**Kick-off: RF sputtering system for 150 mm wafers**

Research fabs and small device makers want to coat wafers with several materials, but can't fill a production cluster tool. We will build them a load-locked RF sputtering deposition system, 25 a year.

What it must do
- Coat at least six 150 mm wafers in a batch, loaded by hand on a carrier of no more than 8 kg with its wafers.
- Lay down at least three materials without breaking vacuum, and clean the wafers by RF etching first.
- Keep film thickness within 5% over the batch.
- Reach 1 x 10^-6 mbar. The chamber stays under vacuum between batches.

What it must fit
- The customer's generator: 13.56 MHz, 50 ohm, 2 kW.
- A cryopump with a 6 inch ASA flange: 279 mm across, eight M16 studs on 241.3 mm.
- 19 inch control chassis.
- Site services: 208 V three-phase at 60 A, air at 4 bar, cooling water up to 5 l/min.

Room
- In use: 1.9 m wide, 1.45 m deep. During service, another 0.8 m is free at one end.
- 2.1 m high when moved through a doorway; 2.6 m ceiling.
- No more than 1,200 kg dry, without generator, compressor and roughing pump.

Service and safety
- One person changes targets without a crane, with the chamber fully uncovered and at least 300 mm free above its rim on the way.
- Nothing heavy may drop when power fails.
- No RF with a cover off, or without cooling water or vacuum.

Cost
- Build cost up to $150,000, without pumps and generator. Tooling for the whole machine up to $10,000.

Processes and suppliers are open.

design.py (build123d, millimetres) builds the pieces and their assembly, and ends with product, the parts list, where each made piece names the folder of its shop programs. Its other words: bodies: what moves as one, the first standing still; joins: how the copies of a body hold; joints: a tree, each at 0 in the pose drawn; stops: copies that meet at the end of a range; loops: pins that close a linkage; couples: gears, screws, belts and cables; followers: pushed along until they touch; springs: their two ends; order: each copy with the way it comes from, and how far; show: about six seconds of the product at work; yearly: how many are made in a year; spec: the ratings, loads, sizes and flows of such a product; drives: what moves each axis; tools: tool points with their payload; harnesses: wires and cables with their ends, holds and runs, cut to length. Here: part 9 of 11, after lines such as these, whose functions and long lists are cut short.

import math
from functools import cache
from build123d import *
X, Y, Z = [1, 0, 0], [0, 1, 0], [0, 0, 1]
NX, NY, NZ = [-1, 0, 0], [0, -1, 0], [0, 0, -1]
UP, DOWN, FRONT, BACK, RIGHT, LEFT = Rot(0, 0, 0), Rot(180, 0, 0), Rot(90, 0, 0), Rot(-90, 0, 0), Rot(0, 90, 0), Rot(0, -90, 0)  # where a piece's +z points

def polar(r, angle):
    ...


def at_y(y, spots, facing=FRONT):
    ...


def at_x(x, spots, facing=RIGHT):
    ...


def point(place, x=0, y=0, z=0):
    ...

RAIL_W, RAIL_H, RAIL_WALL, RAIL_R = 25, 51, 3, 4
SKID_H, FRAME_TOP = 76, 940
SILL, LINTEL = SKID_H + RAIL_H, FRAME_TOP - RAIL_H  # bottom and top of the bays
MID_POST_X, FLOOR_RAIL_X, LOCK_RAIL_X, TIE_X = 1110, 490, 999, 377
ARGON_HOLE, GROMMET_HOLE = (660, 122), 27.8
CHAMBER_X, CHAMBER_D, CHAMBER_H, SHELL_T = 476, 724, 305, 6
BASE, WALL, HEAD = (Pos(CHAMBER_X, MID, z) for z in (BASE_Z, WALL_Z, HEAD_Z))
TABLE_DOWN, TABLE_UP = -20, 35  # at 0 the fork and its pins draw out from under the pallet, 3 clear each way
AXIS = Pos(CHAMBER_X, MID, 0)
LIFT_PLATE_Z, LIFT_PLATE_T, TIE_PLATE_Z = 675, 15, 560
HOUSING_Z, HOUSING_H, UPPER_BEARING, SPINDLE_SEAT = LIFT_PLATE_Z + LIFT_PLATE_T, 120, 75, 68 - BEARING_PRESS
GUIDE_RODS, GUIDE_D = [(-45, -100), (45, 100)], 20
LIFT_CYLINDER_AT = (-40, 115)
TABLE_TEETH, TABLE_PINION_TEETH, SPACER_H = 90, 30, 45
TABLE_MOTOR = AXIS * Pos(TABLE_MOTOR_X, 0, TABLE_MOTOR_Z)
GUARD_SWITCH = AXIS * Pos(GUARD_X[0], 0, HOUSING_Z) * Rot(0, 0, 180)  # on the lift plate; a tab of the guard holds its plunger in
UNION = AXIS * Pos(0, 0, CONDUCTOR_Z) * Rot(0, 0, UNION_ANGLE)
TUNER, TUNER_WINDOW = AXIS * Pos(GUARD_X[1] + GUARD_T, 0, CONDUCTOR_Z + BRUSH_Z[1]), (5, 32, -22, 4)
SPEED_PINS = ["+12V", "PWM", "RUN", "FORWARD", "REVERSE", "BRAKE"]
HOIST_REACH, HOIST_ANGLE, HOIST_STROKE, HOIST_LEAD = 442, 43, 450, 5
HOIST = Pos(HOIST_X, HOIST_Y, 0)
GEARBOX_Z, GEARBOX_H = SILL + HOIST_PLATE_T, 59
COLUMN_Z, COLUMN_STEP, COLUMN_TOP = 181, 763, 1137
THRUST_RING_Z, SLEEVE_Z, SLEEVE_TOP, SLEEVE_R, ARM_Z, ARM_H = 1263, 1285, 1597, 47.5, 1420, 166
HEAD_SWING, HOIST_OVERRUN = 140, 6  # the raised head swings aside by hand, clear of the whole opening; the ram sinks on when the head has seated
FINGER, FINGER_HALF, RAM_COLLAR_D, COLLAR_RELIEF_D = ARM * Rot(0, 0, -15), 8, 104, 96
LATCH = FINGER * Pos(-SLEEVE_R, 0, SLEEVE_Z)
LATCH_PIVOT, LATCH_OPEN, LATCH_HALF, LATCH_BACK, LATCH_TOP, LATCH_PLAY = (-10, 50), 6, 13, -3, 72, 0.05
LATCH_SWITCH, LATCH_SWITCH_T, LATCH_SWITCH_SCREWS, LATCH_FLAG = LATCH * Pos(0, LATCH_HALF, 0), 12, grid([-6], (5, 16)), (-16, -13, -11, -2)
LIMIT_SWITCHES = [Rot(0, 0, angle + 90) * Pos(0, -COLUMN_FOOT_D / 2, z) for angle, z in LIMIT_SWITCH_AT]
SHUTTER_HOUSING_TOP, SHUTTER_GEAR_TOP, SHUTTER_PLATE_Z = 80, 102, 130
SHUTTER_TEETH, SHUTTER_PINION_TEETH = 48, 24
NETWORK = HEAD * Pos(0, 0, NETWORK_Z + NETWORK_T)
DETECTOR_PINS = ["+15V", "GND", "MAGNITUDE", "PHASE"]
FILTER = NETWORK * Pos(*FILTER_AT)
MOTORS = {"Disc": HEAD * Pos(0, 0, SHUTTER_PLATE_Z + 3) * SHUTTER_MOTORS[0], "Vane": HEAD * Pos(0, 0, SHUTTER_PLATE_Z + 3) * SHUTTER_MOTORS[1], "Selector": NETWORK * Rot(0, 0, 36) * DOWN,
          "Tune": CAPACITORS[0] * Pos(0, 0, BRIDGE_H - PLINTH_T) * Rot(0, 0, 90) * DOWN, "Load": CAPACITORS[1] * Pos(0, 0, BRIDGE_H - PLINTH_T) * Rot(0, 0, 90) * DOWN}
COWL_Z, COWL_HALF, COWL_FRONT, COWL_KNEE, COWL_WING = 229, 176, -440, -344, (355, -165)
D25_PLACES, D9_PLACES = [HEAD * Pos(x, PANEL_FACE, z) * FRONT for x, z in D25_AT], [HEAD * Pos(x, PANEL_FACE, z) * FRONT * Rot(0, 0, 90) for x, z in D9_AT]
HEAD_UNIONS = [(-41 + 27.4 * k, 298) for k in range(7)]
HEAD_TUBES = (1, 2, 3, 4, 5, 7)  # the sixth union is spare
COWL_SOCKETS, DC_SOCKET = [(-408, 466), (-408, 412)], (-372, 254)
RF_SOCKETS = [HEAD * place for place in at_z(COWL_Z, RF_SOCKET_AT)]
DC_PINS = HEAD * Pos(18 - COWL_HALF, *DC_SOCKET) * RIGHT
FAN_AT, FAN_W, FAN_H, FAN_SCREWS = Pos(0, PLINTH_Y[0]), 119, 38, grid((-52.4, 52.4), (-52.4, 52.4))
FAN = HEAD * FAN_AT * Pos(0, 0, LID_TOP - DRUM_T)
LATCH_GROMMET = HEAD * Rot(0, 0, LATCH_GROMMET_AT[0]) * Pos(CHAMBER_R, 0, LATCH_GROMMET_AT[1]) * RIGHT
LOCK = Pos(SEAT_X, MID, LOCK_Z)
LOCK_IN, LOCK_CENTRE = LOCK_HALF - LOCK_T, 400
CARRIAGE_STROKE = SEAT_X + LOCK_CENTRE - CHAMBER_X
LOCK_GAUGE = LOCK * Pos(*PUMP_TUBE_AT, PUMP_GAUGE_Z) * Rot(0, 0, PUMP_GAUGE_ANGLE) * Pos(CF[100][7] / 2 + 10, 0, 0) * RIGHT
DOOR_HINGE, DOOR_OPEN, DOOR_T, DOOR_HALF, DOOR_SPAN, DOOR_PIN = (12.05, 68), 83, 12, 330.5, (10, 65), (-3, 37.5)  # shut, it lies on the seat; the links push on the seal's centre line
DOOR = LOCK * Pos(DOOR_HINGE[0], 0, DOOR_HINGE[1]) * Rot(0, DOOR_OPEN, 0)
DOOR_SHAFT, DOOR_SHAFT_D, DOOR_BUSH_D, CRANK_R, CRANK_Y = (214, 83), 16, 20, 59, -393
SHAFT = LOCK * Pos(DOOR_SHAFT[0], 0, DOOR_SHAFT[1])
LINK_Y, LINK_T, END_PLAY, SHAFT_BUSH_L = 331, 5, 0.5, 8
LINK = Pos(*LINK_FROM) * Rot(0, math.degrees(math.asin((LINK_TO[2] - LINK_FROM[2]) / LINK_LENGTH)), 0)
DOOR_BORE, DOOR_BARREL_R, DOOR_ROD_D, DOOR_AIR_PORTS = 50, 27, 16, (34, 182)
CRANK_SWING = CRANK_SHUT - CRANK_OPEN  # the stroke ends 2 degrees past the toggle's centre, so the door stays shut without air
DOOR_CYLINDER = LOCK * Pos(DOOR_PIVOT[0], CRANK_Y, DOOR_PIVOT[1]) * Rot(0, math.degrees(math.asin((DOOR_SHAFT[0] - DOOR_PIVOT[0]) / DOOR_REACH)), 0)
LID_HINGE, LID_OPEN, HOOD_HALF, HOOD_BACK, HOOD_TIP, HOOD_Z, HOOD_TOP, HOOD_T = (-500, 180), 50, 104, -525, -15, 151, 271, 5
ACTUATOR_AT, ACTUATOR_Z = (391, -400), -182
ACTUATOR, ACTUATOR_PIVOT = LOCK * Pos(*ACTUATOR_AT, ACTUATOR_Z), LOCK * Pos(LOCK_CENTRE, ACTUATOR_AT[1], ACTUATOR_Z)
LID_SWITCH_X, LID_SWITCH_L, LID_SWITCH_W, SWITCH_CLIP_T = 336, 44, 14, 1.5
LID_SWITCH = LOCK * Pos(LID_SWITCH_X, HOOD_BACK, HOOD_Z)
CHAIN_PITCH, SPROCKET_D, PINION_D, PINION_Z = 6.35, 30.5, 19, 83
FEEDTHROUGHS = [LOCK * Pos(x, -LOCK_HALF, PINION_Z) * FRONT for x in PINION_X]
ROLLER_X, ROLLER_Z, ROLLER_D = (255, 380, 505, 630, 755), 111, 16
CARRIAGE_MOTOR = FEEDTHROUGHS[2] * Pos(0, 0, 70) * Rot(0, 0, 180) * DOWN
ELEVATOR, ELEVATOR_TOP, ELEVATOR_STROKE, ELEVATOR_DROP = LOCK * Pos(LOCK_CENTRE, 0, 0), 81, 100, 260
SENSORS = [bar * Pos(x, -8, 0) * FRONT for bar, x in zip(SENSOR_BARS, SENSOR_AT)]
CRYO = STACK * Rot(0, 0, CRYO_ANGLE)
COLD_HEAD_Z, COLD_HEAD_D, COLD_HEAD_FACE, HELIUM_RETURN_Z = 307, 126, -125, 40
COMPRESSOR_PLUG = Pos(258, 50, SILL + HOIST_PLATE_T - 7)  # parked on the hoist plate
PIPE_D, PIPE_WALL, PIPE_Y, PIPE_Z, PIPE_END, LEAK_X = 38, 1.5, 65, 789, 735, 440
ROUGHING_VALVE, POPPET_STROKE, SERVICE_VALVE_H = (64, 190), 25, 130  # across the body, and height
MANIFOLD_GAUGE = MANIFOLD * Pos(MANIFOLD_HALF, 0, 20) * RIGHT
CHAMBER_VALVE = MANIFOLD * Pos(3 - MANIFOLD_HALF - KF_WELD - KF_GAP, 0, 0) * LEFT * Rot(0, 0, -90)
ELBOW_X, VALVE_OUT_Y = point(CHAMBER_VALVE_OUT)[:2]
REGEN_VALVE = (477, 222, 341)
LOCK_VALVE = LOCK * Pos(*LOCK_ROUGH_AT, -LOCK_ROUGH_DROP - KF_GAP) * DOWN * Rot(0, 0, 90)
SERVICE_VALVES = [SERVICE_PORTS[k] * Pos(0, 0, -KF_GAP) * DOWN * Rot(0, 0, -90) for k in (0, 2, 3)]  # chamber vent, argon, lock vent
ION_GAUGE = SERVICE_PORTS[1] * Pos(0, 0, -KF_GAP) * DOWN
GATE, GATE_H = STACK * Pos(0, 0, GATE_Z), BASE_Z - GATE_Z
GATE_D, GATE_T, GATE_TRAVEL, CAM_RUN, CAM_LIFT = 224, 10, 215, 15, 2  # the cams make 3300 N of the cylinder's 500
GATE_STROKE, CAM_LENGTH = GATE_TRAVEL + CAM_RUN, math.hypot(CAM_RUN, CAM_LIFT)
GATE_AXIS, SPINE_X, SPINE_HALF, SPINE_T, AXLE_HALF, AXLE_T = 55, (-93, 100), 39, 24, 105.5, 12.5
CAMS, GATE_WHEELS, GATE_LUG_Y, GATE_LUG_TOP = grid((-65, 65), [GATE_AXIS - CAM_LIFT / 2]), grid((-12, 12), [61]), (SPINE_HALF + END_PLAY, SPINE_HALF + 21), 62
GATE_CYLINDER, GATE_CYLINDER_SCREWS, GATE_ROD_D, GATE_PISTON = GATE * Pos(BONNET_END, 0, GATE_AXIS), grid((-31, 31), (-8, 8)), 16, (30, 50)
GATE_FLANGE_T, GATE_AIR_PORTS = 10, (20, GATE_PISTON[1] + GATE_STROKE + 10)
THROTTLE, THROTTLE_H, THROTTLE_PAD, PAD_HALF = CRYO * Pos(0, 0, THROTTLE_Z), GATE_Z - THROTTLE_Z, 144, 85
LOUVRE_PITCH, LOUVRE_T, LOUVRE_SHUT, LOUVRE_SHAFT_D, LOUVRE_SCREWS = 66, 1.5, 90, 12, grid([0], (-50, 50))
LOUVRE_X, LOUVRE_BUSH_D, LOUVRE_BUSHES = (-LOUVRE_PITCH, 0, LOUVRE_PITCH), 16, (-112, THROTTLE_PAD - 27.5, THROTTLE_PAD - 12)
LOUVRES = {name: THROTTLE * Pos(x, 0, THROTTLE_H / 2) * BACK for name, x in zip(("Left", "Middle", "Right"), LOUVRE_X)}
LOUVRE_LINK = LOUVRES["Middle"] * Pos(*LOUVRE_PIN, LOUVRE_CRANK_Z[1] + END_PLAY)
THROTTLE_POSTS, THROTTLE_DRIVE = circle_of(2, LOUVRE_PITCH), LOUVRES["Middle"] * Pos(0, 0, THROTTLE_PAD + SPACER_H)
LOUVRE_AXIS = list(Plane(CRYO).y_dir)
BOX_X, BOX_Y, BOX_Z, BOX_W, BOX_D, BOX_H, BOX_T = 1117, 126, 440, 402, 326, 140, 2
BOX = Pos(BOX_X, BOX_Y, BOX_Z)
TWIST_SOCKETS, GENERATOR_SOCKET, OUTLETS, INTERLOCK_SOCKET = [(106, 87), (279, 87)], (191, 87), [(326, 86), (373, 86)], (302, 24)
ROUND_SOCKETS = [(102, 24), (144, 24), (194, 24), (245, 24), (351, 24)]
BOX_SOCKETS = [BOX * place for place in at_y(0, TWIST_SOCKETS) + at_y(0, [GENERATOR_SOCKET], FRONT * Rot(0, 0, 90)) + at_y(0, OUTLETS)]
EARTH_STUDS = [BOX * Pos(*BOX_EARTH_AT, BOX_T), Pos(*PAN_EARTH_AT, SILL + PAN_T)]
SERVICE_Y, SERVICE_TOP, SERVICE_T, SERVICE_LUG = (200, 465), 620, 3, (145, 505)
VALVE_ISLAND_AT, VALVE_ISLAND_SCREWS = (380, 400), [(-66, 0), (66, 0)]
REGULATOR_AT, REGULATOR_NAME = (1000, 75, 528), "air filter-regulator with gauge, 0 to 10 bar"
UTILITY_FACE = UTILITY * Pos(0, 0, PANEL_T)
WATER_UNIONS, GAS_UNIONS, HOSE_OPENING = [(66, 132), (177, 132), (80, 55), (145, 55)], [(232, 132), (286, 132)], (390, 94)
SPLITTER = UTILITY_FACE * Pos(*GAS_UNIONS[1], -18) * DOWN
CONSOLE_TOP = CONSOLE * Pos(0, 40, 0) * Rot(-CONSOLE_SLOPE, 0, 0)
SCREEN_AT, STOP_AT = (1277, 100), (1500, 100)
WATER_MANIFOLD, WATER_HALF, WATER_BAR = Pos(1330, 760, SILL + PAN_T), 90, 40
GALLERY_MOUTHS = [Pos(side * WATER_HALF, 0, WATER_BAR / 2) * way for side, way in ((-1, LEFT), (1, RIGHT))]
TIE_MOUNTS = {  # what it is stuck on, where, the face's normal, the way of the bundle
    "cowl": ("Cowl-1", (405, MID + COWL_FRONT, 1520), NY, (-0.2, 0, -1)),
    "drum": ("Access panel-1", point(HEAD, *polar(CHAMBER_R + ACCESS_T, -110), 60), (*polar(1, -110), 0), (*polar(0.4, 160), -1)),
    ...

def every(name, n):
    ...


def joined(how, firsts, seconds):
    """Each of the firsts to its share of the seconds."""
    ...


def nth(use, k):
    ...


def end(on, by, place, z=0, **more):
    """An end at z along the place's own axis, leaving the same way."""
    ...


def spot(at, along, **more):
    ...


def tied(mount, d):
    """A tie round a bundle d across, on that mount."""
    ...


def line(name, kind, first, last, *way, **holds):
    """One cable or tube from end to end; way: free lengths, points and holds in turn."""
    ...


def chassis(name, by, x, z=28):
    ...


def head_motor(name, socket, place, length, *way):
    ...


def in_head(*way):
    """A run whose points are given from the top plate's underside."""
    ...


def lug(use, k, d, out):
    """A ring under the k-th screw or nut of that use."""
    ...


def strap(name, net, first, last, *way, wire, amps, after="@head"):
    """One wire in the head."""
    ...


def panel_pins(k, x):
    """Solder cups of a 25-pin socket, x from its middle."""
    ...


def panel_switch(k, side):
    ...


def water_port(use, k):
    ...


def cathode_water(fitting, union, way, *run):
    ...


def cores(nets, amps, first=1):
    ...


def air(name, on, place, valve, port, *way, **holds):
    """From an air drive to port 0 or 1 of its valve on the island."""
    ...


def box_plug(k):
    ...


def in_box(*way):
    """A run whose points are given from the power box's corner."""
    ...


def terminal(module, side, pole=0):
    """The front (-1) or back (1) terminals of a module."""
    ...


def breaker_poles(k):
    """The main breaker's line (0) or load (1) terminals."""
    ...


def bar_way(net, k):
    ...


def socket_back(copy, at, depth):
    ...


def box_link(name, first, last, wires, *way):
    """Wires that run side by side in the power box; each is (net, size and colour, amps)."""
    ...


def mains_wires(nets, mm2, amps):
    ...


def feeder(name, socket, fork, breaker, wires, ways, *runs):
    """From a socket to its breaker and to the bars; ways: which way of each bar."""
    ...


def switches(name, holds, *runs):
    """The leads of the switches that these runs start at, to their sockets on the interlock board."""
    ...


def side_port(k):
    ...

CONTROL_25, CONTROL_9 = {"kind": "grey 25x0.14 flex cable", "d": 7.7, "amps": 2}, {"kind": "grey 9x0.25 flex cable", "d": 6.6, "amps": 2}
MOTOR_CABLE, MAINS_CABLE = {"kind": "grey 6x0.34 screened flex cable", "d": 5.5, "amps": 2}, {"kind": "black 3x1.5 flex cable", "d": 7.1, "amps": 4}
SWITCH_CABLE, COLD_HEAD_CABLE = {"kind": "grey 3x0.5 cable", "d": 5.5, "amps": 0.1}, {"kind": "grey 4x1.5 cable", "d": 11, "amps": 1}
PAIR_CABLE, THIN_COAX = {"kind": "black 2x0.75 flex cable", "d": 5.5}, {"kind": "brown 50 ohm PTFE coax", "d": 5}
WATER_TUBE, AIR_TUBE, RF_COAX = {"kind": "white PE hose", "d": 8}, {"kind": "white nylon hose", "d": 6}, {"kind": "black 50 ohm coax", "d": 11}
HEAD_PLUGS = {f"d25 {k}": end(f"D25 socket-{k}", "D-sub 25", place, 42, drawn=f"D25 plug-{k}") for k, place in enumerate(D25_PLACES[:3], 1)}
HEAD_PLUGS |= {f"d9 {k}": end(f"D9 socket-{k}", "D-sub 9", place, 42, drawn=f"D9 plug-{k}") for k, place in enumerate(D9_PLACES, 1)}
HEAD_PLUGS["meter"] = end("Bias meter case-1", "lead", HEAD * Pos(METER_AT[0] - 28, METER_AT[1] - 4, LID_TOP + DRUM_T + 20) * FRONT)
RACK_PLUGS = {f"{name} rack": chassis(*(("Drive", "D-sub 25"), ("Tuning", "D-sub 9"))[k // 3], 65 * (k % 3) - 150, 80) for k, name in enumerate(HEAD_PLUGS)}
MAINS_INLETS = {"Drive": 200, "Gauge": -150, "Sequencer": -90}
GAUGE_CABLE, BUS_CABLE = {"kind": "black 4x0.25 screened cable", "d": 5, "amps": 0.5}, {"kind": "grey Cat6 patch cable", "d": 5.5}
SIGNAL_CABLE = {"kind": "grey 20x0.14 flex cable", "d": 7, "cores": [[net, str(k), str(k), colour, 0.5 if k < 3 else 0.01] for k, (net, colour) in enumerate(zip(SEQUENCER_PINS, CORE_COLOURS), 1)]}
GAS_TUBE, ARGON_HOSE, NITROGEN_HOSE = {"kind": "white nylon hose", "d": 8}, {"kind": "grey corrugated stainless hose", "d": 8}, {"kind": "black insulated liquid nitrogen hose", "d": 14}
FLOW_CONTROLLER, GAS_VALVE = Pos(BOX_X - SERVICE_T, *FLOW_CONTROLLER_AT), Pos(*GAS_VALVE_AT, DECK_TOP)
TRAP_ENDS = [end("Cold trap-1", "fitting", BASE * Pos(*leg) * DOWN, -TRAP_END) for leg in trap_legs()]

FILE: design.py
SWITCHES = {
    "carriage in": end("Carriage sensor-1", "lead", SENSORS[0] * Pos(19, -2, 4.5) * RIGHT),
    "carriage out": end("Carriage sensor-2", "lead", SENSORS[1] * Pos(-19, -2, 4.5) * LEFT),
    "lid": end("Lid switch-1", "lead", LID_SWITCH * Pos(4 - LID_SWITCH_L / 2, LID_SWITCH_W / 2, -LID_SWITCH_W) * DOWN),
    "door": end("Door cylinder barrel-1", "lead", DOOR_CYLINDER * Pos(-DOOR_BARREL_R, 0, 100) * LEFT),
    "elevator": end("Elevator cylinder body-1", "lead", ELEVATOR * Pos(-13.25, 0, -80 - ELEVATOR_DROP) * LEFT),
    "gate": end("Gate cylinder body-1", "lead", GATE_CYLINDER * Pos(90, 0, -22) * DOWN),
    "throttle": end("Throttle drive case-1", "lead", THROTTLE_DRIVE * Pos(10, 0, 42)),
    "table": end("Lift cylinder body-1", "lead", AXIS * Pos(*LIFT_CYLINDER_AT, TIE_PLATE_Z) * Pos(38, 15, -50) * RIGHT),
    "water": end("Flow switch-1", "lead", WATER_MANIFOLD * GALLERY_MOUTHS[1], 55),
    "vacuum": chassis("Gauge", "M8 3", -195, 70),
}
# Supplies: the site's 208 V 60 A three-phase line lands on the inlet terminals and on the N and PE bars. Behind the main breaker, one comb takes it to the control supply (10 A),
# the helium compressor's socket (20 A) and the contactor; a second, behind the contactor, to the sockets of the generators and of the roughing pump
# (20 A each), the chassis and the outlets (115 V, 10 A each). The stop button breaks the contactor's 24 V coil, and so all drives and generators.
# Drive chassis: 24 V 10 A to the head's motors and fan, 90 V 1 A to the table's speed board and 115 V 3 A to the hoist, whose limit switches it reads.
# The latch switch lies in series with the lower one, through the third head cable: the hoist lowers only with the head latched over the chamber.
# The same cable brings the chain of the head's cover switches, which the chassis puts in series with the guard's switch.
# Sequencer: 24 V 6 A to the carriage, the lid and the valve island, and 0.5 A to the interlock board, which feeds and reads all other switches.
# Gauge chassis: three gauges and the flow controller, 24 V; its set point, the flow switch and the shut door enable the generators.
# Valve island: 4 bar air to the cylinders of door, elevator, table lift, gate and throttle, and to the roughing, vent, gas and regeneration valves.
# RF generator (13.56 MHz, 2 kW), DC supply, helium compressor, argon bottle and nitrogen dewar stand apart: their lines end open or in a plug.
# RF runs from its socket through the detector, past the load capacitor, through the coil and the tune capacitor to the selector's centre stud,
# where the DC joins it through its filter; four studs lead by straps to the cathodes, the fifth by coax and the table's tuner to its brushes. The metalwork is the return.
HARNESSES = [
    {"name": "Head control", "ends": HEAD_PLUGS | RACK_PLUGS,
     "holds": {"head": tied("cowl", 21.2), "coil": spot([ELBOW_X + 56, PIPE_Y - 26, PIPE_Z - 15], NX, tie="Weld elbow-1"),
               "tail": spot([ELBOW_X + 30, PIPE_Y + 12, PIPE_Z - 31], [-0.82, 0.57, 0], tie="Weld elbow-1"), "rack": spot([250, 450, 630], Y)},
     "runs": [["d25 1", 270, [404, -55, 1690], "head"], ["d25 2", 260, [465, -60, 1660], "head"], ["d25 3", 215, [460, -50, 1635], "head"], ["d9 1", 215, [372, -50, 1640], "head"],
              ["d9 2", 290, [560, -50, 1650], [450, -25, 1590], "head"], ["meter", 450, [505, 10, 1808], [512, -35, 1740], [495, -25, 1610], "head"],
              {"via": ["head", 1950, [351, 15, 1279], [304, 50, 1173], [263, 80, 1093], [245, 98, 960], [245, 95, 820], [222, 50, 600], [221, 25, 470], [240, 15, 340], [300, 10, 282],
                       [380, 12, 350], [425, 14, 490], [445, 0, 680], [430, 12, 750], "coil"], "cover": "ties"},
              {"via": ["coil", 960, [290, 40, 690], [262, 50, 500], [320, 50, 340], [390, 50, 500], [388, 50, 690], "tail"], "cover": "ties"},
              {"via": ["tail", 455, [280, 150, 725], [255, 320, 650], "rack"], "cover": "ties"}, *[["rack", length, name] for name, length in zip(RACK_PLUGS, (265, 250, 260, 285, 325, 280))]],
     "cables": [{**(CONTROL_25 if "25" in name else CONTROL_9), "from": name, "to": f"{name} rack"} for name in HEAD_PLUGS]},
    {"name": "Head water",
     "ends": {f"head {k}": end(f"Head union-{k}", "fitting", HEAD * place, 14) for k, place in enumerate(at_y(COWL_FRONT, HEAD_UNIONS), 1) if k in HEAD_TUBES}
     | {f"manifold {k}": water_port("Head", port) for port, k in enumerate(HEAD_TUBES, 1)},
     "holds": {"head": tied("drum", 23.5), "post": tied("mid post", 23.5), "bay": tied("water", 23.5)},
     "runs": [*[[f"head {k}", 325 + 15 * k, [CHAMBER_X + x - 4 * k, -22, 1510], [400 + 4 * k, 40, 1390], "head"] for k, (x, _) in enumerate(HEAD_UNIONS, 1) if k in HEAD_TUBES],
              {"via": ["head", 2240, [300, 112, 1170], [258, 122, 1060], [250, 132, 940], [250, 140, 750], [280, 135, 480], [340, 130, 290], [470, 125, 165], [702, 120, 140], [900, 110, 165], [1020, 90, 270], "post"], "cover": "ties"},
              {"via": ["post", 710, [1220, 48, 395], [1325, 120, 260], [1335, 280, 165], "bay"], "cover": "ties"}, *[["bay", length, f"manifold {k}"] for k, length in zip((1, 3, 4, 7), (258, 255, 252, 262))],
              *[["bay", 385, [x, 690, 265], f"manifold {k}"] for k, x in ((2, 1315), (5, 1335))]],
     "cables": [{**WATER_TUBE, "from": f"head {k}", "to": f"manifold {k}"} for k in HEAD_TUBES]},
    *[line(f"Water main {k}", WATER_TUBE, end(f"Water union-{k}", "fitting", UTILITY_FACE * Pos(*WATER_UNIONS[k - 1]) * DOWN, 18),
           water_port("Main", k), length, [x, 380, 200], [x, 640, z]) for k, (length, x, z) in enumerate(((875, 1255, 290), (730, 1280, 155), (875, 1360, 290), (875, 1390, 290)), 1)],
    line("RF feed", RF_COAX, end("RF socket-1", "lead", RF_SOCKETS[0] * DOWN, 24), {"by": "open", "at": [1092, 995, 493], "out": [0, -1, -0.6]}, 2560,
         [425, 85, 1380], [495, 10, 1245], [561, 25, 1101], [604, 92, 980], [604, 100, 900], [629, 115, 779], [664, 135, 587], [760, 170, 400], [846, 270, 200], [940, 500, 120], [1060, 760, 290],
         "post", 83, post=tied("rack post", 11)),
    {"name": "DC feed", "ends": {"a": end("DC connector-1", "lead", HEAD * Pos(-COWL_HALF - 26, *DC_SOCKET) * DOWN, 36), "b": {"by": "open", "at": [200, -30, 370], "out": [0.5, 0.7, 0.5]}},
     "runs": [{"via": ["a", 1720, [235, 70, 1351], [204, 70, 1220], [199, 85, 1093], [215, 112, 950], [225, 112, 850], [300, 100, 620], [370, 170, 400], [340, 200, 220], [280, 130, 300], [250, 40, 410], "b"], "cover": "ties"}],
     "wires": [[net, f"a.{k}", f"b.{k}", f"6 mm2 silicone {colour}", amps] for k, (net, colour, amps) in enumerate((("DC-", "red", 10), ("DC+", "black", 10), ("PE", "green", 0)), 1)]},
    box_link("Mains", terminal("inlet", 1), breaker_poles(0), mains_wires("L1 L2 L3", 16, 40), 350, (38, 305, 70), (32, 250, 108), (25, 150, 102)),
    box_link("Mains feed", breaker_poles(1), terminal("feed", 1), mains_wires("L1 L2 L3", 16, 40), 375, (72, 140, 112), (105, 230, 120), (160, 298, 88)),
    feeder("Compressor feed", socket_back("Twist-lock socket-1", TWIST_SOCKETS[0], 32), (106, 66, 87), terminal("compressor", 1), mains_wires("L2 L3 PE", 4, 12), {"PE": 3},
           ["socket", 33, "fork", 285, (86, 200, 90), (115, 272, 75), "breaker"], ["fork", 100, "PE"]),
    feeder("Generator feed", socket_back("Generator socket-1", GENERATOR_SOCKET, 32), (195, 66, 85), terminal("generator", -1), mains_wires("L1 L2 PE", 4, 16), {"PE": 6},
           ["socket", 34, "fork", 150, "breaker"], ["fork", 110, "PE"]),
    feeder("Pump feed", socket_back("Twist-lock socket-2", TWIST_SOCKETS[1], 32), (279, 66, 85), terminal("pump", -1), mains_wires("L3 L1 PE", 4, 10), {"PE": 7},
           ["socket", 33, "fork", 120, "breaker"], ["fork", 155, (215, 88, 50), "PE"]),
    feeder("Outlet feed", socket_back("Duplex outlet-1", (OUTLETS[0][0], 67), 24), (326, 58, 65), terminal("outlets", -1), mains_wires("L3 N PE", 1.5, 8), {"N": 8, "PE": 8},
           ["socket", 34, "fork", 120, "breaker"], ["fork", 90, "N"], ["fork", 185, (230, 85, 32), "PE"]),
    feeder("Chassis feed", socket_back("Round socket-3", (ROUND_SOCKETS[2][0], 27), 18), (200, 50, 30), terminal("chassis", -1), mains_wires("L2 N PE", 1.5, 9), {"N": 2, "PE": 5},
           ["socket", 33, "fork", 195, (300, 105, 32), "breaker"], ["fork", 90, "N"], ["fork", 95, "PE"]),
    box_link("Chassis link 1", socket_back("Round socket-3", (ROUND_SOCKETS[2][0], 20), 18), socket_back("Round socket-2", (ROUND_SOCKETS[1][0], 20), 18), mains_wires("L2 N PE", 1.5, 7), 65),
    box_link("Chassis link 2", socket_back("Round socket-2", (ROUND_SOCKETS[1][0], 28), 18), socket_back("Round socket-1", ROUND_SOCKETS[0], 18), mains_wires("L2 N PE", 1.5, 6), 57),
    box_link("Outlet link", *[socket_back(f"Duplex outlet-{k}", (x, z + 19), 24) for k, (x, z) in enumerate(OUTLETS, 1)], mains_wires("L3 N PE", 1.5, 8), 64),
    box_link("Enable link", socket_back("Round socket-4", ROUND_SOCKETS[3], 18), socket_back("Interlock socket-1", INTERLOCK_SOCKET, 18), [(net, "0.5 mm2 600 V violet", 0.1) for net in ("ENABLE_A", "ENABLE_B")], 75),
    box_link("Control live", terminal("control", 1), terminal("supply", 1, -0.5), mains_wires("L1", 1.5, 0.5), 52),
    box_link("Control neutral", bar_way("N", 1), terminal("supply", 1, 0.5), mains_wires("N", 1.5, 0.5), 320, (215, 110, 50), (120, 150, 70), (95, 205, 78), (93, 262, 62)),
    box_link("Box earth", bar_way("PE", 0), end(nth("Earth nut", 1), "ring M6", EARTH_STUDS[0] * FRONT, row=Z), mains_wires("PE", 10, 0), 76),
    {"name": "Stop circuit", "after": "Comb busbar-2", "ends": {"supply": terminal("supply", -1), "coil": terminal("contactor", -1), "stop": socket_back("Round socket-5", ROUND_SOCKETS[4], 18)},
     "holds": {"fork": spot(point(BOX, 270, 130, 105), X)}, "runs": [in_box("supply", 245, (130, 130, 100), "fork", 210, (365, 85, 70), "stop"), ["coil", 95, "fork"]],
     "wires": [["STOP_A", "supply.1", "stop.1", "0.75 mm2 600 V blue", 0.3], ["STOP_B", "stop.2", "coil.1", "0.75 mm2 600 V blue", 0.3], ["0V", "coil.2", "supply.2", "0.75 mm2 600 V grey", 0.3]]},
    {"name": "Frame earth", "after": nth("Earth nut", 1), "ends": {"box": end(nth("Earth stud", 1), "ring M6", EARTH_STUDS[0] * Pos(0, 0, -BOX_T) * FRONT, row=NZ), "pan": end(nth("Earth nut", 2), "ring M6", EARTH_STUDS[1] * FRONT, row=Z, after="@power box")},
     "runs": [["box", 410, "pan"]], "wires": [["PE", "box.1", "pan.1", "10 mm2 green-yellow"]]},
    line("Emergency stop", SWITCH_CABLE, end("Emergency stop-1", "screw", CONSOLE_TOP * Pos(*STOP_AT) * DOWN, 45), box_plug(5), 330, [1560, 920, 840], "far", 290, "middle", 330, "near", 240, "high", 250, "low", 345, [1580, 36, 390], [1490, 20, 410],
         far=tied("lock rail 3", 5.5), middle=tied("lock rail 2", 5.5), near=tied("lock rail 1", 5.5), high=tied("corner post 4", 5.5), low=tied("corner post 3", 5.5)),
    {"name": "Chassis mains", "ends": {f"box {k}": box_plug(k) for k in range(1, 5)} | {name: chassis(name, "C13", x, 18) for name, x in MAINS_INLETS.items()} | {"enable": {"board": "Interlock board-1", "ref": "J2"}},
     "holds": {"front": spot([1190, 75, 330], NZ), "pan": tied("pan", 16)},
     "runs": [*[[f"box {k}", 160 + 25 * k, [BOX_X + x - 8 * k, 20, 425], "front"] for k, (x, _) in enumerate(ROUND_SOCKETS[:4], 1)], {"via": ["front", 535, [1188, 130, 190], [1200, 300, 150], "pan"], "cover": "ties"},
              ["pan", 485, [1205, 580, 330], "Gauge"], ["pan", 640, [1260, 560, 450], "Sequencer"], ["pan", 930, [1130, 590, 170], [850, 600, 290], [640, 590, 480], "Drive"],
              ["pan", 790, [1150, 530, 150], [1000, 450, 170], [960, 250, 300], [985, 204, 470], "enable"]],
     "cables": [*[{**MAINS_CABLE, "from": f"box {k}", "to": name} for k, name in enumerate(MAINS_INLETS, 1)],
                {"kind": "black 2x0.34 flex cable", "d": 4.6, "from": "box 4", "to": "enable", "cores": [["ENABLE_A", "1", "1", "brown", 0.1], ["ENABLE_B", "2", "2", "blue", 0.1]]}]},
    line("Tuning mains", {**MAINS_CABLE, "kind": "grey 3x1.5 flex cable"}, end("Mains plug-1", "mould", BOX_SOCKETS[4] * Pos(0, -19, 2), 44), chassis("Tuning", "C13", 200, 18),
         530, [1453, 25, 470], [1452, 10, 410], [1490, 15, 350], [1545, 15, 345], [1600, 16, 420], "low", 220, "high", 145, "right", 215, "left", 320, [1246, 25, 823], [1194, 28, 754], "post", 920, [1000, 50, 670], [890, 170, 650], [900, 480, 720], [880, 610, 850], "bearer", 420, [700, 625, 810], [570, 612, 700],
         low=tied("corner post 1", 7.1), high=tied("corner post 2", 7.1), right=tied("top 2", 7.1), left=tied("top 1", 7.1), post=tied("mid post 2", 7.1), bearer=tied("bearer 5", 7.1)),
    switches("Lock switches", {"right": tied("lintel 1", 3.2), "left": tied("lintel 2", 3.2), "post": tied("mid post 1", 6.7), "board": spot([955, 190, 625], [0.3, 1, -0.3])},
             ["carriage out", 355, [1484, 103, 1100], [1475, 90, 960], "right", 395, [1285, 36, 856], [1184, 36, 727], "post"], ["lid", 275, [1200, -15, 1050], "left", 290, [1185, 40, 800], "post"], ["door", 230, [1125, 50, 790], [1165, 42, 720], "post"],
             {"via": ["post", 295, [1000, 50, 645], "board"], "cover": "ties"}, ["board", 95, "carriage out socket"], ["board", 105, "lid socket"], ["board", 110, "door socket"]),
    switches("Carriage switch", {"bearer": tied("bearer 4", 3.2)}, ["carriage in", 330, [775, 108, 1090], [790, 110, 960], [780, 118, 905], "bearer", 470, [900, 200, 660], "carriage in socket"]),
    switches("Chamber switches", {"board": spot([950, 300, 590], [1, -0.5, 0])}, ["throttle", 505, [760, 590, 770], [870, 470, 680], "board"], ["table", 640, [800, 520, 540], "board"], ["gate", 360, [930, 350, 690], "board"],
             ["board", 90, "throttle socket"], ["board", 95, "table socket"], ["board", 85, "gate socket"]),
    switches("Elevator switches", {"plate": tied("plate 1", 3.2)}, ["elevator", 215, [1140, 500, 630], "plate", 255, [1000, 330, 625], "elevator socket"]),
    switches("Flow and vacuum switches", {"plate": tied("plate 4", 5.4), "board": spot([990, 300, 500], [-0.3, -1, 0.3])}, ["water", 740, [1500, 700, 260], [1300, 540, 400], [1130, 510, 460], "plate"], ["vacuum", 275, "plate"],
             {"via": ["plate", 205, "board"], "cover": "ties"}, ["board", 100, "water socket"], ["board", 61, "vacuum socket"]),
    line("Switch signals", SIGNAL_CABLE, {"board": "Interlock board-1", "ref": "J1"}, chassis("Sequencer", "D-sub 25", -170, 100), 305, [950, 350, 570], "plate", 330, plate=tied("plate 2", 7.7)),
    line("Valve signals", CONTROL_25, end("Valve island-1", "D-sub 25", Pos(BOX_X - SERVICE_T, *VALVE_ISLAND_AT) * Pos(-11, 72, 0) * BACK, row=Z), chassis("Sequencer", "D-sub 25", -170, 55), 420),
    line("Flow signals", CONTROL_9, end("Flow controller-1", "D-sub 9", FLOW_CONTROLLER * Pos(-95, 38, 0) * BACK, row=X), chassis("Gauge", "D-sub 9", -190, 30), 450),
    line("Ion gauge", CONTROL_9, end("Ion gauge-1", "D-sub 9", ION_GAUGE * Pos(29, 0, 95) * RIGHT, row=Y), chassis("Gauge", "D-sub 9", -140, 105), 560, [520, 655, 850], "bearer", 215, "rail", 395, [1150, 610, 720], bearer=tied("bearer 1", 6.6), rail=tied("cross rail 1", 6.6)),
    line("Chamber gauge", GAUGE_CABLE, end("Thermocouple gauge-2", "mould", MANIFOLD_GAUGE, 48), chassis("Gauge", "M12 5", -70, 70), 1075, [545, 190, 740], [700, 180, 620], [860, 330, 540], "plate", 325, plate=tied("plate 3", 5)),
    line("Lock gauge", GAUGE_CABLE, end("Thermocouple gauge-1", "mould", LOCK_GAUGE, 48), chassis("Gauge", "M12 5", 110, 116), 650, [1400, 220, 740], [1470, 500, 640]),

    line("Touch panel", CONTROL_9, end("Touch panel-1", "D-sub 9", CONSOLE_TOP * Pos(*SCREEN_AT) * Pos(60, -40, -38) * DOWN, row=X), chassis("Sequencer", "D-sub 9", -30, 110), 445, [1335, 920, 815], [1325, 700, 825]),
    line("Drive bus", BUS_CABLE, chassis("Sequencer", "RJ45", -100, 110), chassis("Tuning", "RJ45", 190, 116), 315, [1180, 655, 840], "rail", 215, "bearer", 380, [680, 640, 810], rail=tied("cross rail 2", 5.5), bearer=tied("bearer 2", 5.5)),
    line("Tuning bus", BUS_CABLE, chassis("Tuning", "RJ45", 110, 18), chassis("Drive", "RJ45", 110, 18), 180),
    line("Gauge bus", BUS_CABLE, chassis("Sequencer", "RJ45", 190, 18), chassis("Gauge", "RJ45", 190, 18), 210, [1545, 625, 600]),
    line("Carriage motor", MOTOR_CABLE, end("Gear motor case-6", "lead", Pos(*point(CARRIAGE_MOTOR, -82, 0, -16.5)) * DOWN, 15.75), chassis("Sequencer", "M12 8", 110, 18),
         265, "near", 260, "far", 420, near=tied("lock rail 4", 5.5), far=tied("lock rail 5", 5.5)),
    line("Lid actuator", MOTOR_CABLE, end("Lid actuator housing-1", "lead", ACTUATOR * Pos(0, 70, 22) * DOWN), chassis("Sequencer", "M12 8", -10), 640, [1310, 250, 740], [1345, 520, 660]),
    line("Hoist motor", MAINS_CABLE, end("Hoist motor case-1", "lead", HOIST * Pos(35, 280, GEARBOX_Z + 114)), chassis("Drive", "M12 power 4", -180), 410, [165, 560, 480]),
    line("Guard switch", SWITCH_CABLE, end("Panel switch-5", "lead", GUARD_SWITCH * Pos(-19, -10, 28)), chassis("Drive", "M12 5", 20, 112), 280, [362, 530, 760], [355, 610, 700]),
    line("Table encoder", MOTOR_CABLE, end("Table motor case-1", "lead", TABLE_MOTOR * DOWN, 250), chassis("Drive", "M12 8", -10), 395, [365, 520, 320], [330, 590, 440]),
    line("Table motor", PAIR_CABLE | {"cores": cores(["MOTOR_A", "MOTOR_B"], 1)}, {"board": "Speed board-1", "ref": "J2"}, end("Table motor case-1", "lead", TABLE_MOTOR * Pos(0, -22) * DOWN, 250),
         62, "hanger", 290, [425, 490, 215], hanger=tied("hanger", 5.5)),
    line("Table supply", PAIR_CABLE | {"cores": cores(["+90V", "GND"], 1)}, {"board": "Speed board-1", "ref": "J1"}, chassis("Drive", "M12 power 4", 60, 80), 515, [470, 570, 280], [385, 590, 380], [365, 590, 520]),
    line("Table speed", MOTOR_CABLE | {"kind": "grey 6x0.25 screened flex cable", "cores": cores(SPEED_PINS, 0.15)}, {"board": "Speed board-1", "ref": "J3"}, chassis("Drive", "M12 8", 110, 80), 605, [520, 470, 320], [545, 540, 280], [560, 620, 380], [540, 630, 520]),
    line("Table bias", THIN_COAX | {"amps": 3.2}, end("RF socket-2", "lead", RF_SOCKETS[1] * DOWN, 24), end("Table tuner-1", "lead", TUNER * Pos(55, 48) * DOWN, 75), 2100,
         [300, 66, 1380], [240, 92, 1260], [212, 105, 1093], [222, 134, 950], [226, 142, 850], [250, 220, 600], [330, 310, 330], [460, 360, 220], [600, 470, 310], [636, 515, 450]),
    *[line(f"Table {way}", WATER_TUBE, end("Rotary union body-1", "fitting", UNION * Pos(0, 40, z) * BACK), water_port("Table", k + 1), length,
           [490, 385 - 15 * k, 480], [500, 400 - 15 * k, 340], [560, 520 - 15 * k, 230], [800, 740 - 20 * k, 170], [1080, 760 - 25 * k, 150], *[[1190, 770, 250], [1265, 790, 290]] * k)
      for k, (way, z, length) in enumerate(zip(("feed", "return"), (-77, -62), (1185, 1430)))],
    {"name": "Hoist limits", "ends": {f"switch {k}": end(f"Hoist limit switch-{k}", "lead", HOIST * place * Pos(0, -18, 42)) for k, place in enumerate(LIMIT_SWITCHES, 1)} | {"rack": chassis("Drive", "D-sub 9", -110)},
     "holds": {"coil": tied("side 1", 11), "tail": tied("side 2", 11)},
     "runs": [["switch 2", 240, [100, 85, 765], "coil"], ["switch 1", 445, [150, 70, 600], [90, 60, 725], "coil"], ["coil", 440, [80, 65, 555], [135, 65, 630], [80, 80, 705], "tail", 750, [45, 200, 480], [150, 560, 520], "rack"]],
     "cables": [{**SWITCH_CABLE, "from": f"switch {k}", "to": "rack"} for k in (1, 2)]},
    line("Cold head", COLD_HEAD_CABLE, end("Cold head-1", "lead", CRYO * Pos(35, COLD_HEAD_FACE, COLD_HEAD_Z - 10) * FRONT), end("Round plug-4", "lead", COMPRESSOR_PLUG, 58),
         335, [670, 120, 220], "coil", 800, [450, 105, 250], [560, 165, 362], [620, 170, 368], [690, 140, 290], [630, 70, 165], "tail", 340, [400, 56, 190], [320, 52, 255], coil=tied("sill 1", 11), tail=tied("sill 2", 11)),
    head_motor("Selector", "D25 socket-1", D25_PLACES[0], 510, (-140, -110, 290), (-120, -280, 420)),
    head_motor("Disc", "D25 socket-2", D25_PLACES[1], 735, (160, -55, 165), (190, -15, 236), (170, -90, 350), (60, -290, 445)),
    head_motor("Vane", "D25 socket-3", D25_PLACES[2], 600, (110, -150, 150), (60, -305, 200), (20, -310, 340)),
    head_motor("Tune", "D9 socket-1", D9_PLACES[0], 505), head_motor("Load", "D9 socket-2", D9_PLACES[1], 505),
    line("RF input", THIN_COAX | {"cores": cores(["RF_IN", "GND"], 5)}, {"board": "Detector board-1", "ref": "J2"}, end("RF socket-1", "solder", RF_SOCKETS[0], 18), *in_head(265, (-115, -265, 275), (-92, -345, 310))),
    {"name": "Detector strap", "after": "@head", "ends": {"a": {"board": "Detector board-1", "ref": "J3"}, "b": lug("Coil terminal", 2, 4, X)},
     "runs": [in_head("a", 160, (115, -185, 262), "b")], "wires": [["RF_OUT", "a.2", "b.1", "2.5 mm2 PTFE white", 5]]},
    strap("Table strap", "TABLE", lug("Contact nut", 6, 6, (*polar(1, 225), 0)), end("RF socket-2", "solder", RF_SOCKETS[1], 18), 545,
          (-100, -100, 185), (-110, -250, 200), (-105, -320, 262), (-118, -365, 300), (-142, -405, 290), wire="2.5 mm2 PTFE white", amps=3.2, after="@cowl"),
    strap("Filter strap", "MATCHED", end("DC filter-1", "screw", FILTER * Pos(0, 55, 32) * BACK), lug("Capacitor terminal", 2, 4, Z), 300, (-170, -10, 310), (-80, 90, 385), wire="2.5 mm2 PTFE white", amps=10),
    strap("DC lead", "DC-", end("DC filter-1", "screw", FILTER * Pos(0, -55, 32) * FRONT), end("DC connector-1", "solder", DC_PINS * Pos(0, -5)), 295,
          (-160, -240, 285), (-118, -335, 295), (-118, -375, 275), wire="2.5 mm2 PTFE red", amps=10, after="@cowl"),
    strap("Panel earth", "PE", lug("Connector panel screw", 1, 4, NZ), lug("Access panel screw", 1, 4, Z), 350, (-146, -452, 240), (-170, -400, 160), (-182, -335, 80), wire="0.75 mm2 black", amps=0, after="D9 plug-2"),
    line("Bias monitor", GAUGE_CABLE, end("DC filter-1", "lead", FILTER * Pos(0, -20), 50), panel_pins(2, -13), *in_head(445, (-130, -200, 400))),
    *[line(name, GAUGE_CABLE | {"cores": cores(DETECTOR_PINS, 0.05)}, {"board": "Detector board-1", "ref": ref}, panel_pins(k, 13), length)
      for name, ref, k, length in (("Detector signals", "J1", 1, 335), ("Detector service", "J4", 4, 335))],
    line("Cover switch", SWITCH_CABLE, panel_switch(4, -1), panel_pins(3, -13), *in_head(190, (-62, -392, 462), (-35, -380, 425))),
    line("Fan", {"kind": "black 2x0.34 flex cable", "d": 4.6, "amps": 0.25}, end("Fan-1", "lead", FAN * Pos(-45, -FAN_W / 2, -30) * FRONT), panel_pins(1, -13), 245),
    line("Latch switch", SWITCH_CABLE, end("Latch switch-1", "lead", LATCH_SWITCH * Pos(-6, LATCH_SWITCH_T / 2, 22)), panel_pins(3, 13), 445, [88, 195, 1362], [75, 280, 1367], point(LATCH_GROMMET),
         *in_head((-308, -118, 160), "drum", 540, (-230, -240, 350), (-90, -300, 405), (5, -345, 420)), drum=tied("inside drum", 5.5)),
    line("Panel switches 1", SWITCH_CABLE, panel_switch(1, -1), panel_switch(4, 1), *in_head(610, (215, -240, 250), (115, -310, 410), (95, -385, 465))),
    *[line(f"Panel switches {k + 1}", SWITCH_CABLE, panel_switch(k, 1), panel_switch(k + 1, -1), *in_head(length, *[(*polar(345, 90 * (k - 1) + angle), 100) for angle in (-30, 0, 30)])) for k, length in ((1, 575), (2, 575))],
    *[line(f"Auxiliary socket {k + 1}", GAUGE_CABLE, end(f"Cowl socket-{k + 1}", "solder", HEAD * at_x(-COWL_HALF, COWL_SOCKETS)[k], 18), panel_pins(5, 10 - 20 * k), *in_head(length, (-60, -365, 420 - 25 * k))) for k, length in enumerate((245, 215))],
    cathode_water(6, 1, "feed", 570, (-48, -340, 280), (-80, -300, 190), (-140, -220, 130), (-190, -90, 115)),
    cathode_water(4, 2, "return", 835, (-18, -340, 280), (-45, -300, 185), (-115, -150, 115), (-118, 0, 110), (-85, 165, 110)),
    cathode_water(7, 3, "feed", 400, (10, -340, 280), (-8, -300, 190), (-38, -220, 115)),
    cathode_water(1, 4, "feed", 580, (41, -340, 280), (45, -300, 180), (110, -190, 115), (180, -80, 105)),
    cathode_water(8, 5, "return", 395, (69, -340, 280), (72, -305, 170), (50, -230, 95)),
    cathode_water(2, 7, "return", 670, (122, -330, 280), (140, -280, 185), (240, -170, 135), (245, -20, 120)),
    line("Cathode link", WATER_TUBE, water_port("Cathode", 3), water_port("Cathode", 5), *in_head(520, (25, 185, 160), (-60, 140, 200), (-170, 80, 140))),
    line("Air main", GAS_TUBE, end("Gas union-1", "fitting", UTILITY_FACE * Pos(*GAS_UNIONS[0]) * DOWN, 18), end("Air elbow-1", "fitting", Pos(MID_POST_X + 32, *REGULATOR_AT[1:]) * DOWN, 26), 440, [1290, 120, 290], [1160, 100, 390]),
    line("Air to valves", AIR_TUBE, end("Regulator body-1", "fitting", Pos(*REGULATOR_AT) * LEFT, 46),
         end("Valve island-1", "fitting", Pos(BOX_X - SERVICE_T, *VALVE_ISLAND_AT) * Pos(-10, -84, -15) * FRONT), 480, [890, 90, 480], [960, 150, 370], [1080, 220, 375]),
    air("Regeneration air", "Regeneration valve actuator-1", Pos(*REGEN_VALVE) * Pos(-36, 0, 23), 0, 0, 605, [500, 90, 520], [530, 25, 720], "pipe", 900, [680, 75, 825], [720, 125, 800], [770, 135, 700], [800, 150, 480], [900, 250, 330],
        pipe=spot([640, PIPE_Y - 13, PIPE_Z + 18], X, tie="Roughing pipe-1")),
    *[air(f"Door air {port + 1}", "Door cylinder barrel-1", DOOR_CYLINDER * Pos(-DOOR_BARREL_R - 6, 0, z) * LEFT, 1, port, 640 + 85 * port, [1060, 110, 690 + 40 * port], [945, 190, 600 + 30 * port], [960, 310, 440]) for port, z in enumerate(DOOR_AIR_PORTS)],
    *[air(f"Gate air {port + 1}", "Gate cylinder body-1", GATE_CYLINDER * Pos(x, 0, -26) * DOWN, 3, port, 525 + 125 * port, [1000 + 90 * port, 350, 690], [975, 360, 470]) for port, x in enumerate(GATE_AIR_PORTS)],
    air("Lock roughing air", "Roughing valve-2", LOCK_VALVE * Pos(0, 0, ROUGHING_VALVE[1]), 4, 1, 390, [950, 480, 470]),
    *[air(f"Throttle air {port + 1}", "Throttle drive case-1", THROTTLE_DRIVE * Pos(24, 0, z) * RIGHT, 5, port, 630, [800, 515 + 15 * port, 720], [900, 460, 490]) for port, z in enumerate((15, 32))],
    *[air(f"Table lift air {k + 1}", "Lift cylinder body-1", AXIS * Pos(*LIFT_CYLINDER_AT, TIE_PLATE_Z) * Pos(38, -15, z) * RIGHT, 7 + k // 2, k % 2, 640, [780, 510, 380 + 25 * k]) for k, z in enumerate((-138, -90, -14))],
    *[air(f"Elevator air {port + 1}", "Elevator cylinder body-1", ELEVATOR * Pos(0, 15, z - ELEVATOR_DROP) * BACK, 9, port, 485 + 75 * port, [1150, 540, 560 + 70 * port], [1000, 490, 440]) for port, z in enumerate((-156, -8))],
    air("Chamber roughing air", "Roughing valve-1", CHAMBER_VALVE * Pos(0, 0, ROUGHING_VALVE[1]), 4, 0, 1350, [200, 280, 700], [330, 300, 420], [520, 400, 250], [750, 470, 250], [900, 400, 360]),
    air("Chamber vent air", "Service valve-1", SERVICE_VALVES[0] * Pos(0, 0, SERVICE_VALVE_H), 2, 0, 1325, [235, 410, 560], [320, 340, 380], [520, 420, 225], [750, 490, 225], [910, 380, 330]),
    air("Lock vent air", "Service valve-3", SERVICE_VALVES[2] * Pos(0, 0, SERVICE_VALVE_H), 2, 1, 820, [1300, 560, 640], [1100, 560, 480], [960, 450, 440]),
    air("Argon air", "Service valve-2", SERVICE_VALVES[1] * Pos(0, 0, SERVICE_VALVE_H), 6, 0, 715, [800, 600, 450]),
    air("Gas inlet air", "Gas inlet valve-1", GAS_VALVE * Pos(6, 0, 92) * RIGHT, 6, 1, 915, [800, 145, 990], [855, 160, 930], [860, 170, 700], [880, 330, 450]),
    line("Argon supply", ARGON_HOSE, {"by": "open", "at": [1525, 60, 250], "out": Y}, end("Flow controller-1", "fitting", FLOW_CONTROLLER * Pos(-12.7, -62, 0) * FRONT),
         215, "right", 145, "left", 395, [1085, 150, 190], right=tied("pan 1", 8), left=tied("pan 2", 8)),
    line("Argon metered", ARGON_HOSE, end("Flow controller-1", "fitting", FLOW_CONTROLLER * Pos(-12.7, 62, 0) * BACK), end("Gas inlet valve-1", "fitting", GAS_VALVE * Pos(-44, 0, 13) * LEFT),
         1195, [1030, 520, 230], [880, 400, 280], [760, 190, 560], [660, 125, 850], [*ARGON_HOLE, FRAME_TOP]),
    line("Argon to chamber", ARGON_HOSE, end("Gas inlet valve-1", "fitting", GAS_VALVE * Pos(0, 36, 13) * BACK), side_port(2), 930, [800, 225, 955], [865, 400, 950], [850, 620, 945], [740, 790, 900], [660, 810, 830]),
    line("Chamber vent", GAS_TUBE, end("Tube splitter-1", "fitting", SPLITTER * Pos(-6.5, 0, 32)), side_port(1), 1390, [1430, 350, 330], [1250, 620, 400], [1000, 760, 750], "bearer", 705, [560, 770, 860], [300, 570, 830], bearer=tied("bearer 3", 6)),
    line("Lock vent", GAS_TUBE, end("Tube splitter-1", "fitting", SPLITTER * Pos(6.5, 0, 32)), side_port(3), 1130, [1480, 350, 330], [1560, 560, 560], [1500, 670, 850]),
    line("Cold trap feed", NITROGEN_HOSE, TRAP_ENDS[0], {"by": "open", "at": [1401, 90, 188], "out": Y}, 1230, [700, 640, 600], [750, 660, 420], [900, 780, 190], "far", 665, [1500, 780, 150], [1535, 600, 145], "near", 295, far=tied("pan 5", 14), near=tied("pan 3", 14)),
    line("Cold trap exhaust", NITROGEN_HOSE, TRAP_ENDS[1], {"by": "open", "at": [1417, 90, 188], "out": Y}, 400, [525, 218, 755], [470, 262, 745], [425, 300, 830], "front", 200, "back", 1610, [420, 665, 850], [560, 690, 850], [720, 630, 760], [770, 680, 420], [900, 830, 190], "far", 730, [1530, 810, 150], [1570, 600, 145], "near", 305,
         far=tied("pan 6", 14), near=tied("pan 4", 14), **{name: spot([TIE_X + RAIL_W / 2, y, LINTEL - RAIL_W - 7], Y, tie="Tie bar-1") for name, y in (("front", 385), ("back", 575))}),
]
TIE_JOINS = joined("glue", every("Tie mount", len(TIE_MOUNTS)), [on for on, *_ in TIE_MOUNTS.values()])


# ---------- Motion ----------


def hinge(name, on, moves, at, axis, **more):
    return {"name": name, "type": "hinge", "on": on, "moves": moves, "at": at, "axis": list(axis), **more}


def slide(name, on, moves, at, axis, **more):
    return {"name": name, "type": "slide", "on": on, "moves": moves, "at": at, "axis": list(axis), **more}


def drive(joint, case, output, rated, peak, speed, brake=False):
    return {"joint": joint, "by": [case, output], "rated": rated, "peak": peak, "speed": speed, "brake": brake}


JOINTS = [
    slide("hoist", "frame", "ram", point(HOIST, z=COLUMN_TOP), Z, range=[0, HOIST_STROKE]),
    hinge("swing", "ram", "head", point(HOIST, z=ARM_Z), Z, range=[0, HEAD_SWING], after={"hoist": HOIST_STROKE, "swing latch": LATCH_OPEN}, lifts_off=True,
          holds_by=["Index finger-1", "Ram collar-1"]),
    hinge("swing latch", "head", "swing latch", point(LATCH, LATCH_PIVOT[0], 0, LATCH_PIVOT[1]), Plane(FINGER).y_dir, range=[0, LATCH_OPEN]),
    hinge("hoist screw", "frame", "hoist screw", point(HOIST, z=COLUMN_Z), Z),
    slide("table lift", "frame", "table lift", point(AXIS, *GUIDE_RODS[0], HOUSING_Z), Z, range=[TABLE_DOWN, TABLE_UP]),
    hinge("table", "table lift", "table", point(AXIS, z=HOUSING_Z), Z),
    hinge("table motor", "table lift", "table motor", point(TABLE_MOTOR), Z),
    hinge("disc shutter", "head", "disc shutter", point(HEAD, z=SHUTTER_HOUSING_TOP), Z, range=[-180, 180]),
    hinge("disc motor", "head", "disc motor", point(MOTORS["Disc"]), Z),
    hinge("vane shutter", "head", "vane shutter", point(MOTORS["Vane"]), Z, range=[-180, 180]),
    hinge("selector", "head", "selector", point(NETWORK), Z, range=[0, 270]),
    hinge("tune", "head", "tune", point(MOTORS["Tune"]), Z, range=[-1800, 1800]),
    hinge("load", "head", "load", point(MOTORS["Load"]), Z, range=[-1800, 1800]),
    slide("carriage", "frame", "carriage", point(LOCK, LOCK_CENTRE, 0, ROLLER_Z), NX, range=[0, CARRIAGE_STROKE]),
    *[hinge(name, "frame", name, point(place), Y) for name, place in zip(("port pinion", "door pinion", "motor pinion"), FEEDTHROUGHS)],
    slide("elevator", "frame", "elevator", point(ELEVATOR), Z, range=[0, ELEVATOR_STROKE]),
    hinge("door crank", "frame", "door shaft", point(SHAFT), Y, range=[0, round(CRANK_SWING, 2)]),
    hinge("door", "frame", "door", point(DOOR), Y),
    hinge("near link", "door shaft", "near link", point(LINK, y=-LINK_Y), Y),
    hinge("far link", "door shaft", "far link", point(LINK, y=LINK_Y), Y),
    hinge("door cylinder", "frame", "door cylinder", point(DOOR_CYLINDER), Y),
    slide("door rod", "door cylinder", "door rod", point(DOOR_CYLINDER, z=200), Plane(DOOR_CYLINDER).z_dir),
    hinge("lid", "frame", "lid", point(LOCK, LOCK_CENTRE, *LID_HINGE), X, range=[0, LID_OPEN]),
    hinge("lid actuator", "frame", "lid actuator", point(ACTUATOR), X),
    slide("lid rod", "lid actuator", "lid rod", point(ACTUATOR, z=280), Z),
    slide("gate", "frame", "gate carriage", point(GATE_CYLINDER), X, range=[0, GATE_STROKE]),
    slide("gate lift", "gate carriage", "gate", point(GATE, CAMS[0][0], SPINE_HALF, GATE_AXIS), (-CAM_RUN / CAM_LENGTH, 0, CAM_LIFT / CAM_LENGTH), range=[0, round(CAM_LENGTH, 2)]),
    *[slide(name, "frame", name, point(valve, z=100), Plane(valve).z_dir, range=[0, POPPET_STROKE]) for name, valve in (("chamber roughing", CHAMBER_VALVE), ("lock roughing", LOCK_VALVE))],
    hinge("throttle", "frame", "middle louvre", point(LOUVRES["Middle"], z=THROTTLE_PAD), LOUVRE_AXIS, range=[0, LOUVRE_SHUT]),
    hinge("left louvre", "frame", "left louvre", point(LOUVRES["Left"], z=THROTTLE_PAD), LOUVRE_AXIS),
    hinge("right louvre", "frame", "right louvre", point(LOUVRES["Right"], z=THROTTLE_PAD), LOUVRE_AXIS),
    hinge("louvre link", "middle louvre", "louvre link", point(LOUVRE_LINK), LOUVRE_AXIS),
]
LOOPS = [
    {"between": ["near link", "door"], "at": point(DOOR, DOOR_PIN[0], -LINK_Y, DOOR_PIN[1]), "axis": Y},
    {"between": ["far link", "door"], "at": point(DOOR, DOOR_PIN[0], LINK_Y, DOOR_PIN[1]), "axis": Y},
    {"between": ["door rod", "door shaft"], "at": point(SHAFT, 0, CRANK_Y, -CRANK_R), "axis": Y},
    {"between": ["lid rod", "lid"], "at": point(LOCK, *ACTUATOR_AT, LID_HINGE[1]), "axis": X},
    {"between": ["louvre link", "left louvre"], "at": point(LOUVRE_LINK, LOUVRE_X[0]), "axis": LOUVRE_AXIS},
    {"between": ["louvre link", "right louvre"], "at": point(LOUVRE_LINK, LOUVRE_X[2]), "axis": LOUVRE_AXIS},
]
COUPLES = [
    {"follows": "hoist screw", "drive": "hoist", "ratio": -360 / HOIST_LEAD, "between": ["Hoist screw-1", "Hoist nut-1"], "unit": True},
    {"follows": "table motor", "drive": "table", "ratio": -TABLE_TEETH / TABLE_PINION_TEETH, "between": ["Table pinion-1", "Table gear-1"]},
    {"follows": "disc motor", "drive": "disc shutter", "ratio": -SHUTTER_TEETH / SHUTTER_PINION_TEETH, "between": ["Shutter pinion-1", "Shutter gear-1"]},
    {"follows": "motor pinion", "drive": "carriage", "ratio": -360 / (math.pi * PINION_D), "between": [nth("Motor pinion", 1), "Carriage rack-1"], "unit": True},  # the rack runs on into the door and port pinions
    {"follows": "door pinion", "drive": "motor pinion", "between": [nth("Door sprocket", 2), nth("Motor sprocket", 1)], "belt": "Inner chain-1"},
    {"follows": "port pinion", "drive": "door pinion", "between": [nth("Port sprocket", 1), nth("Door sprocket", 1)], "belt": "Outer chain-1"},
]
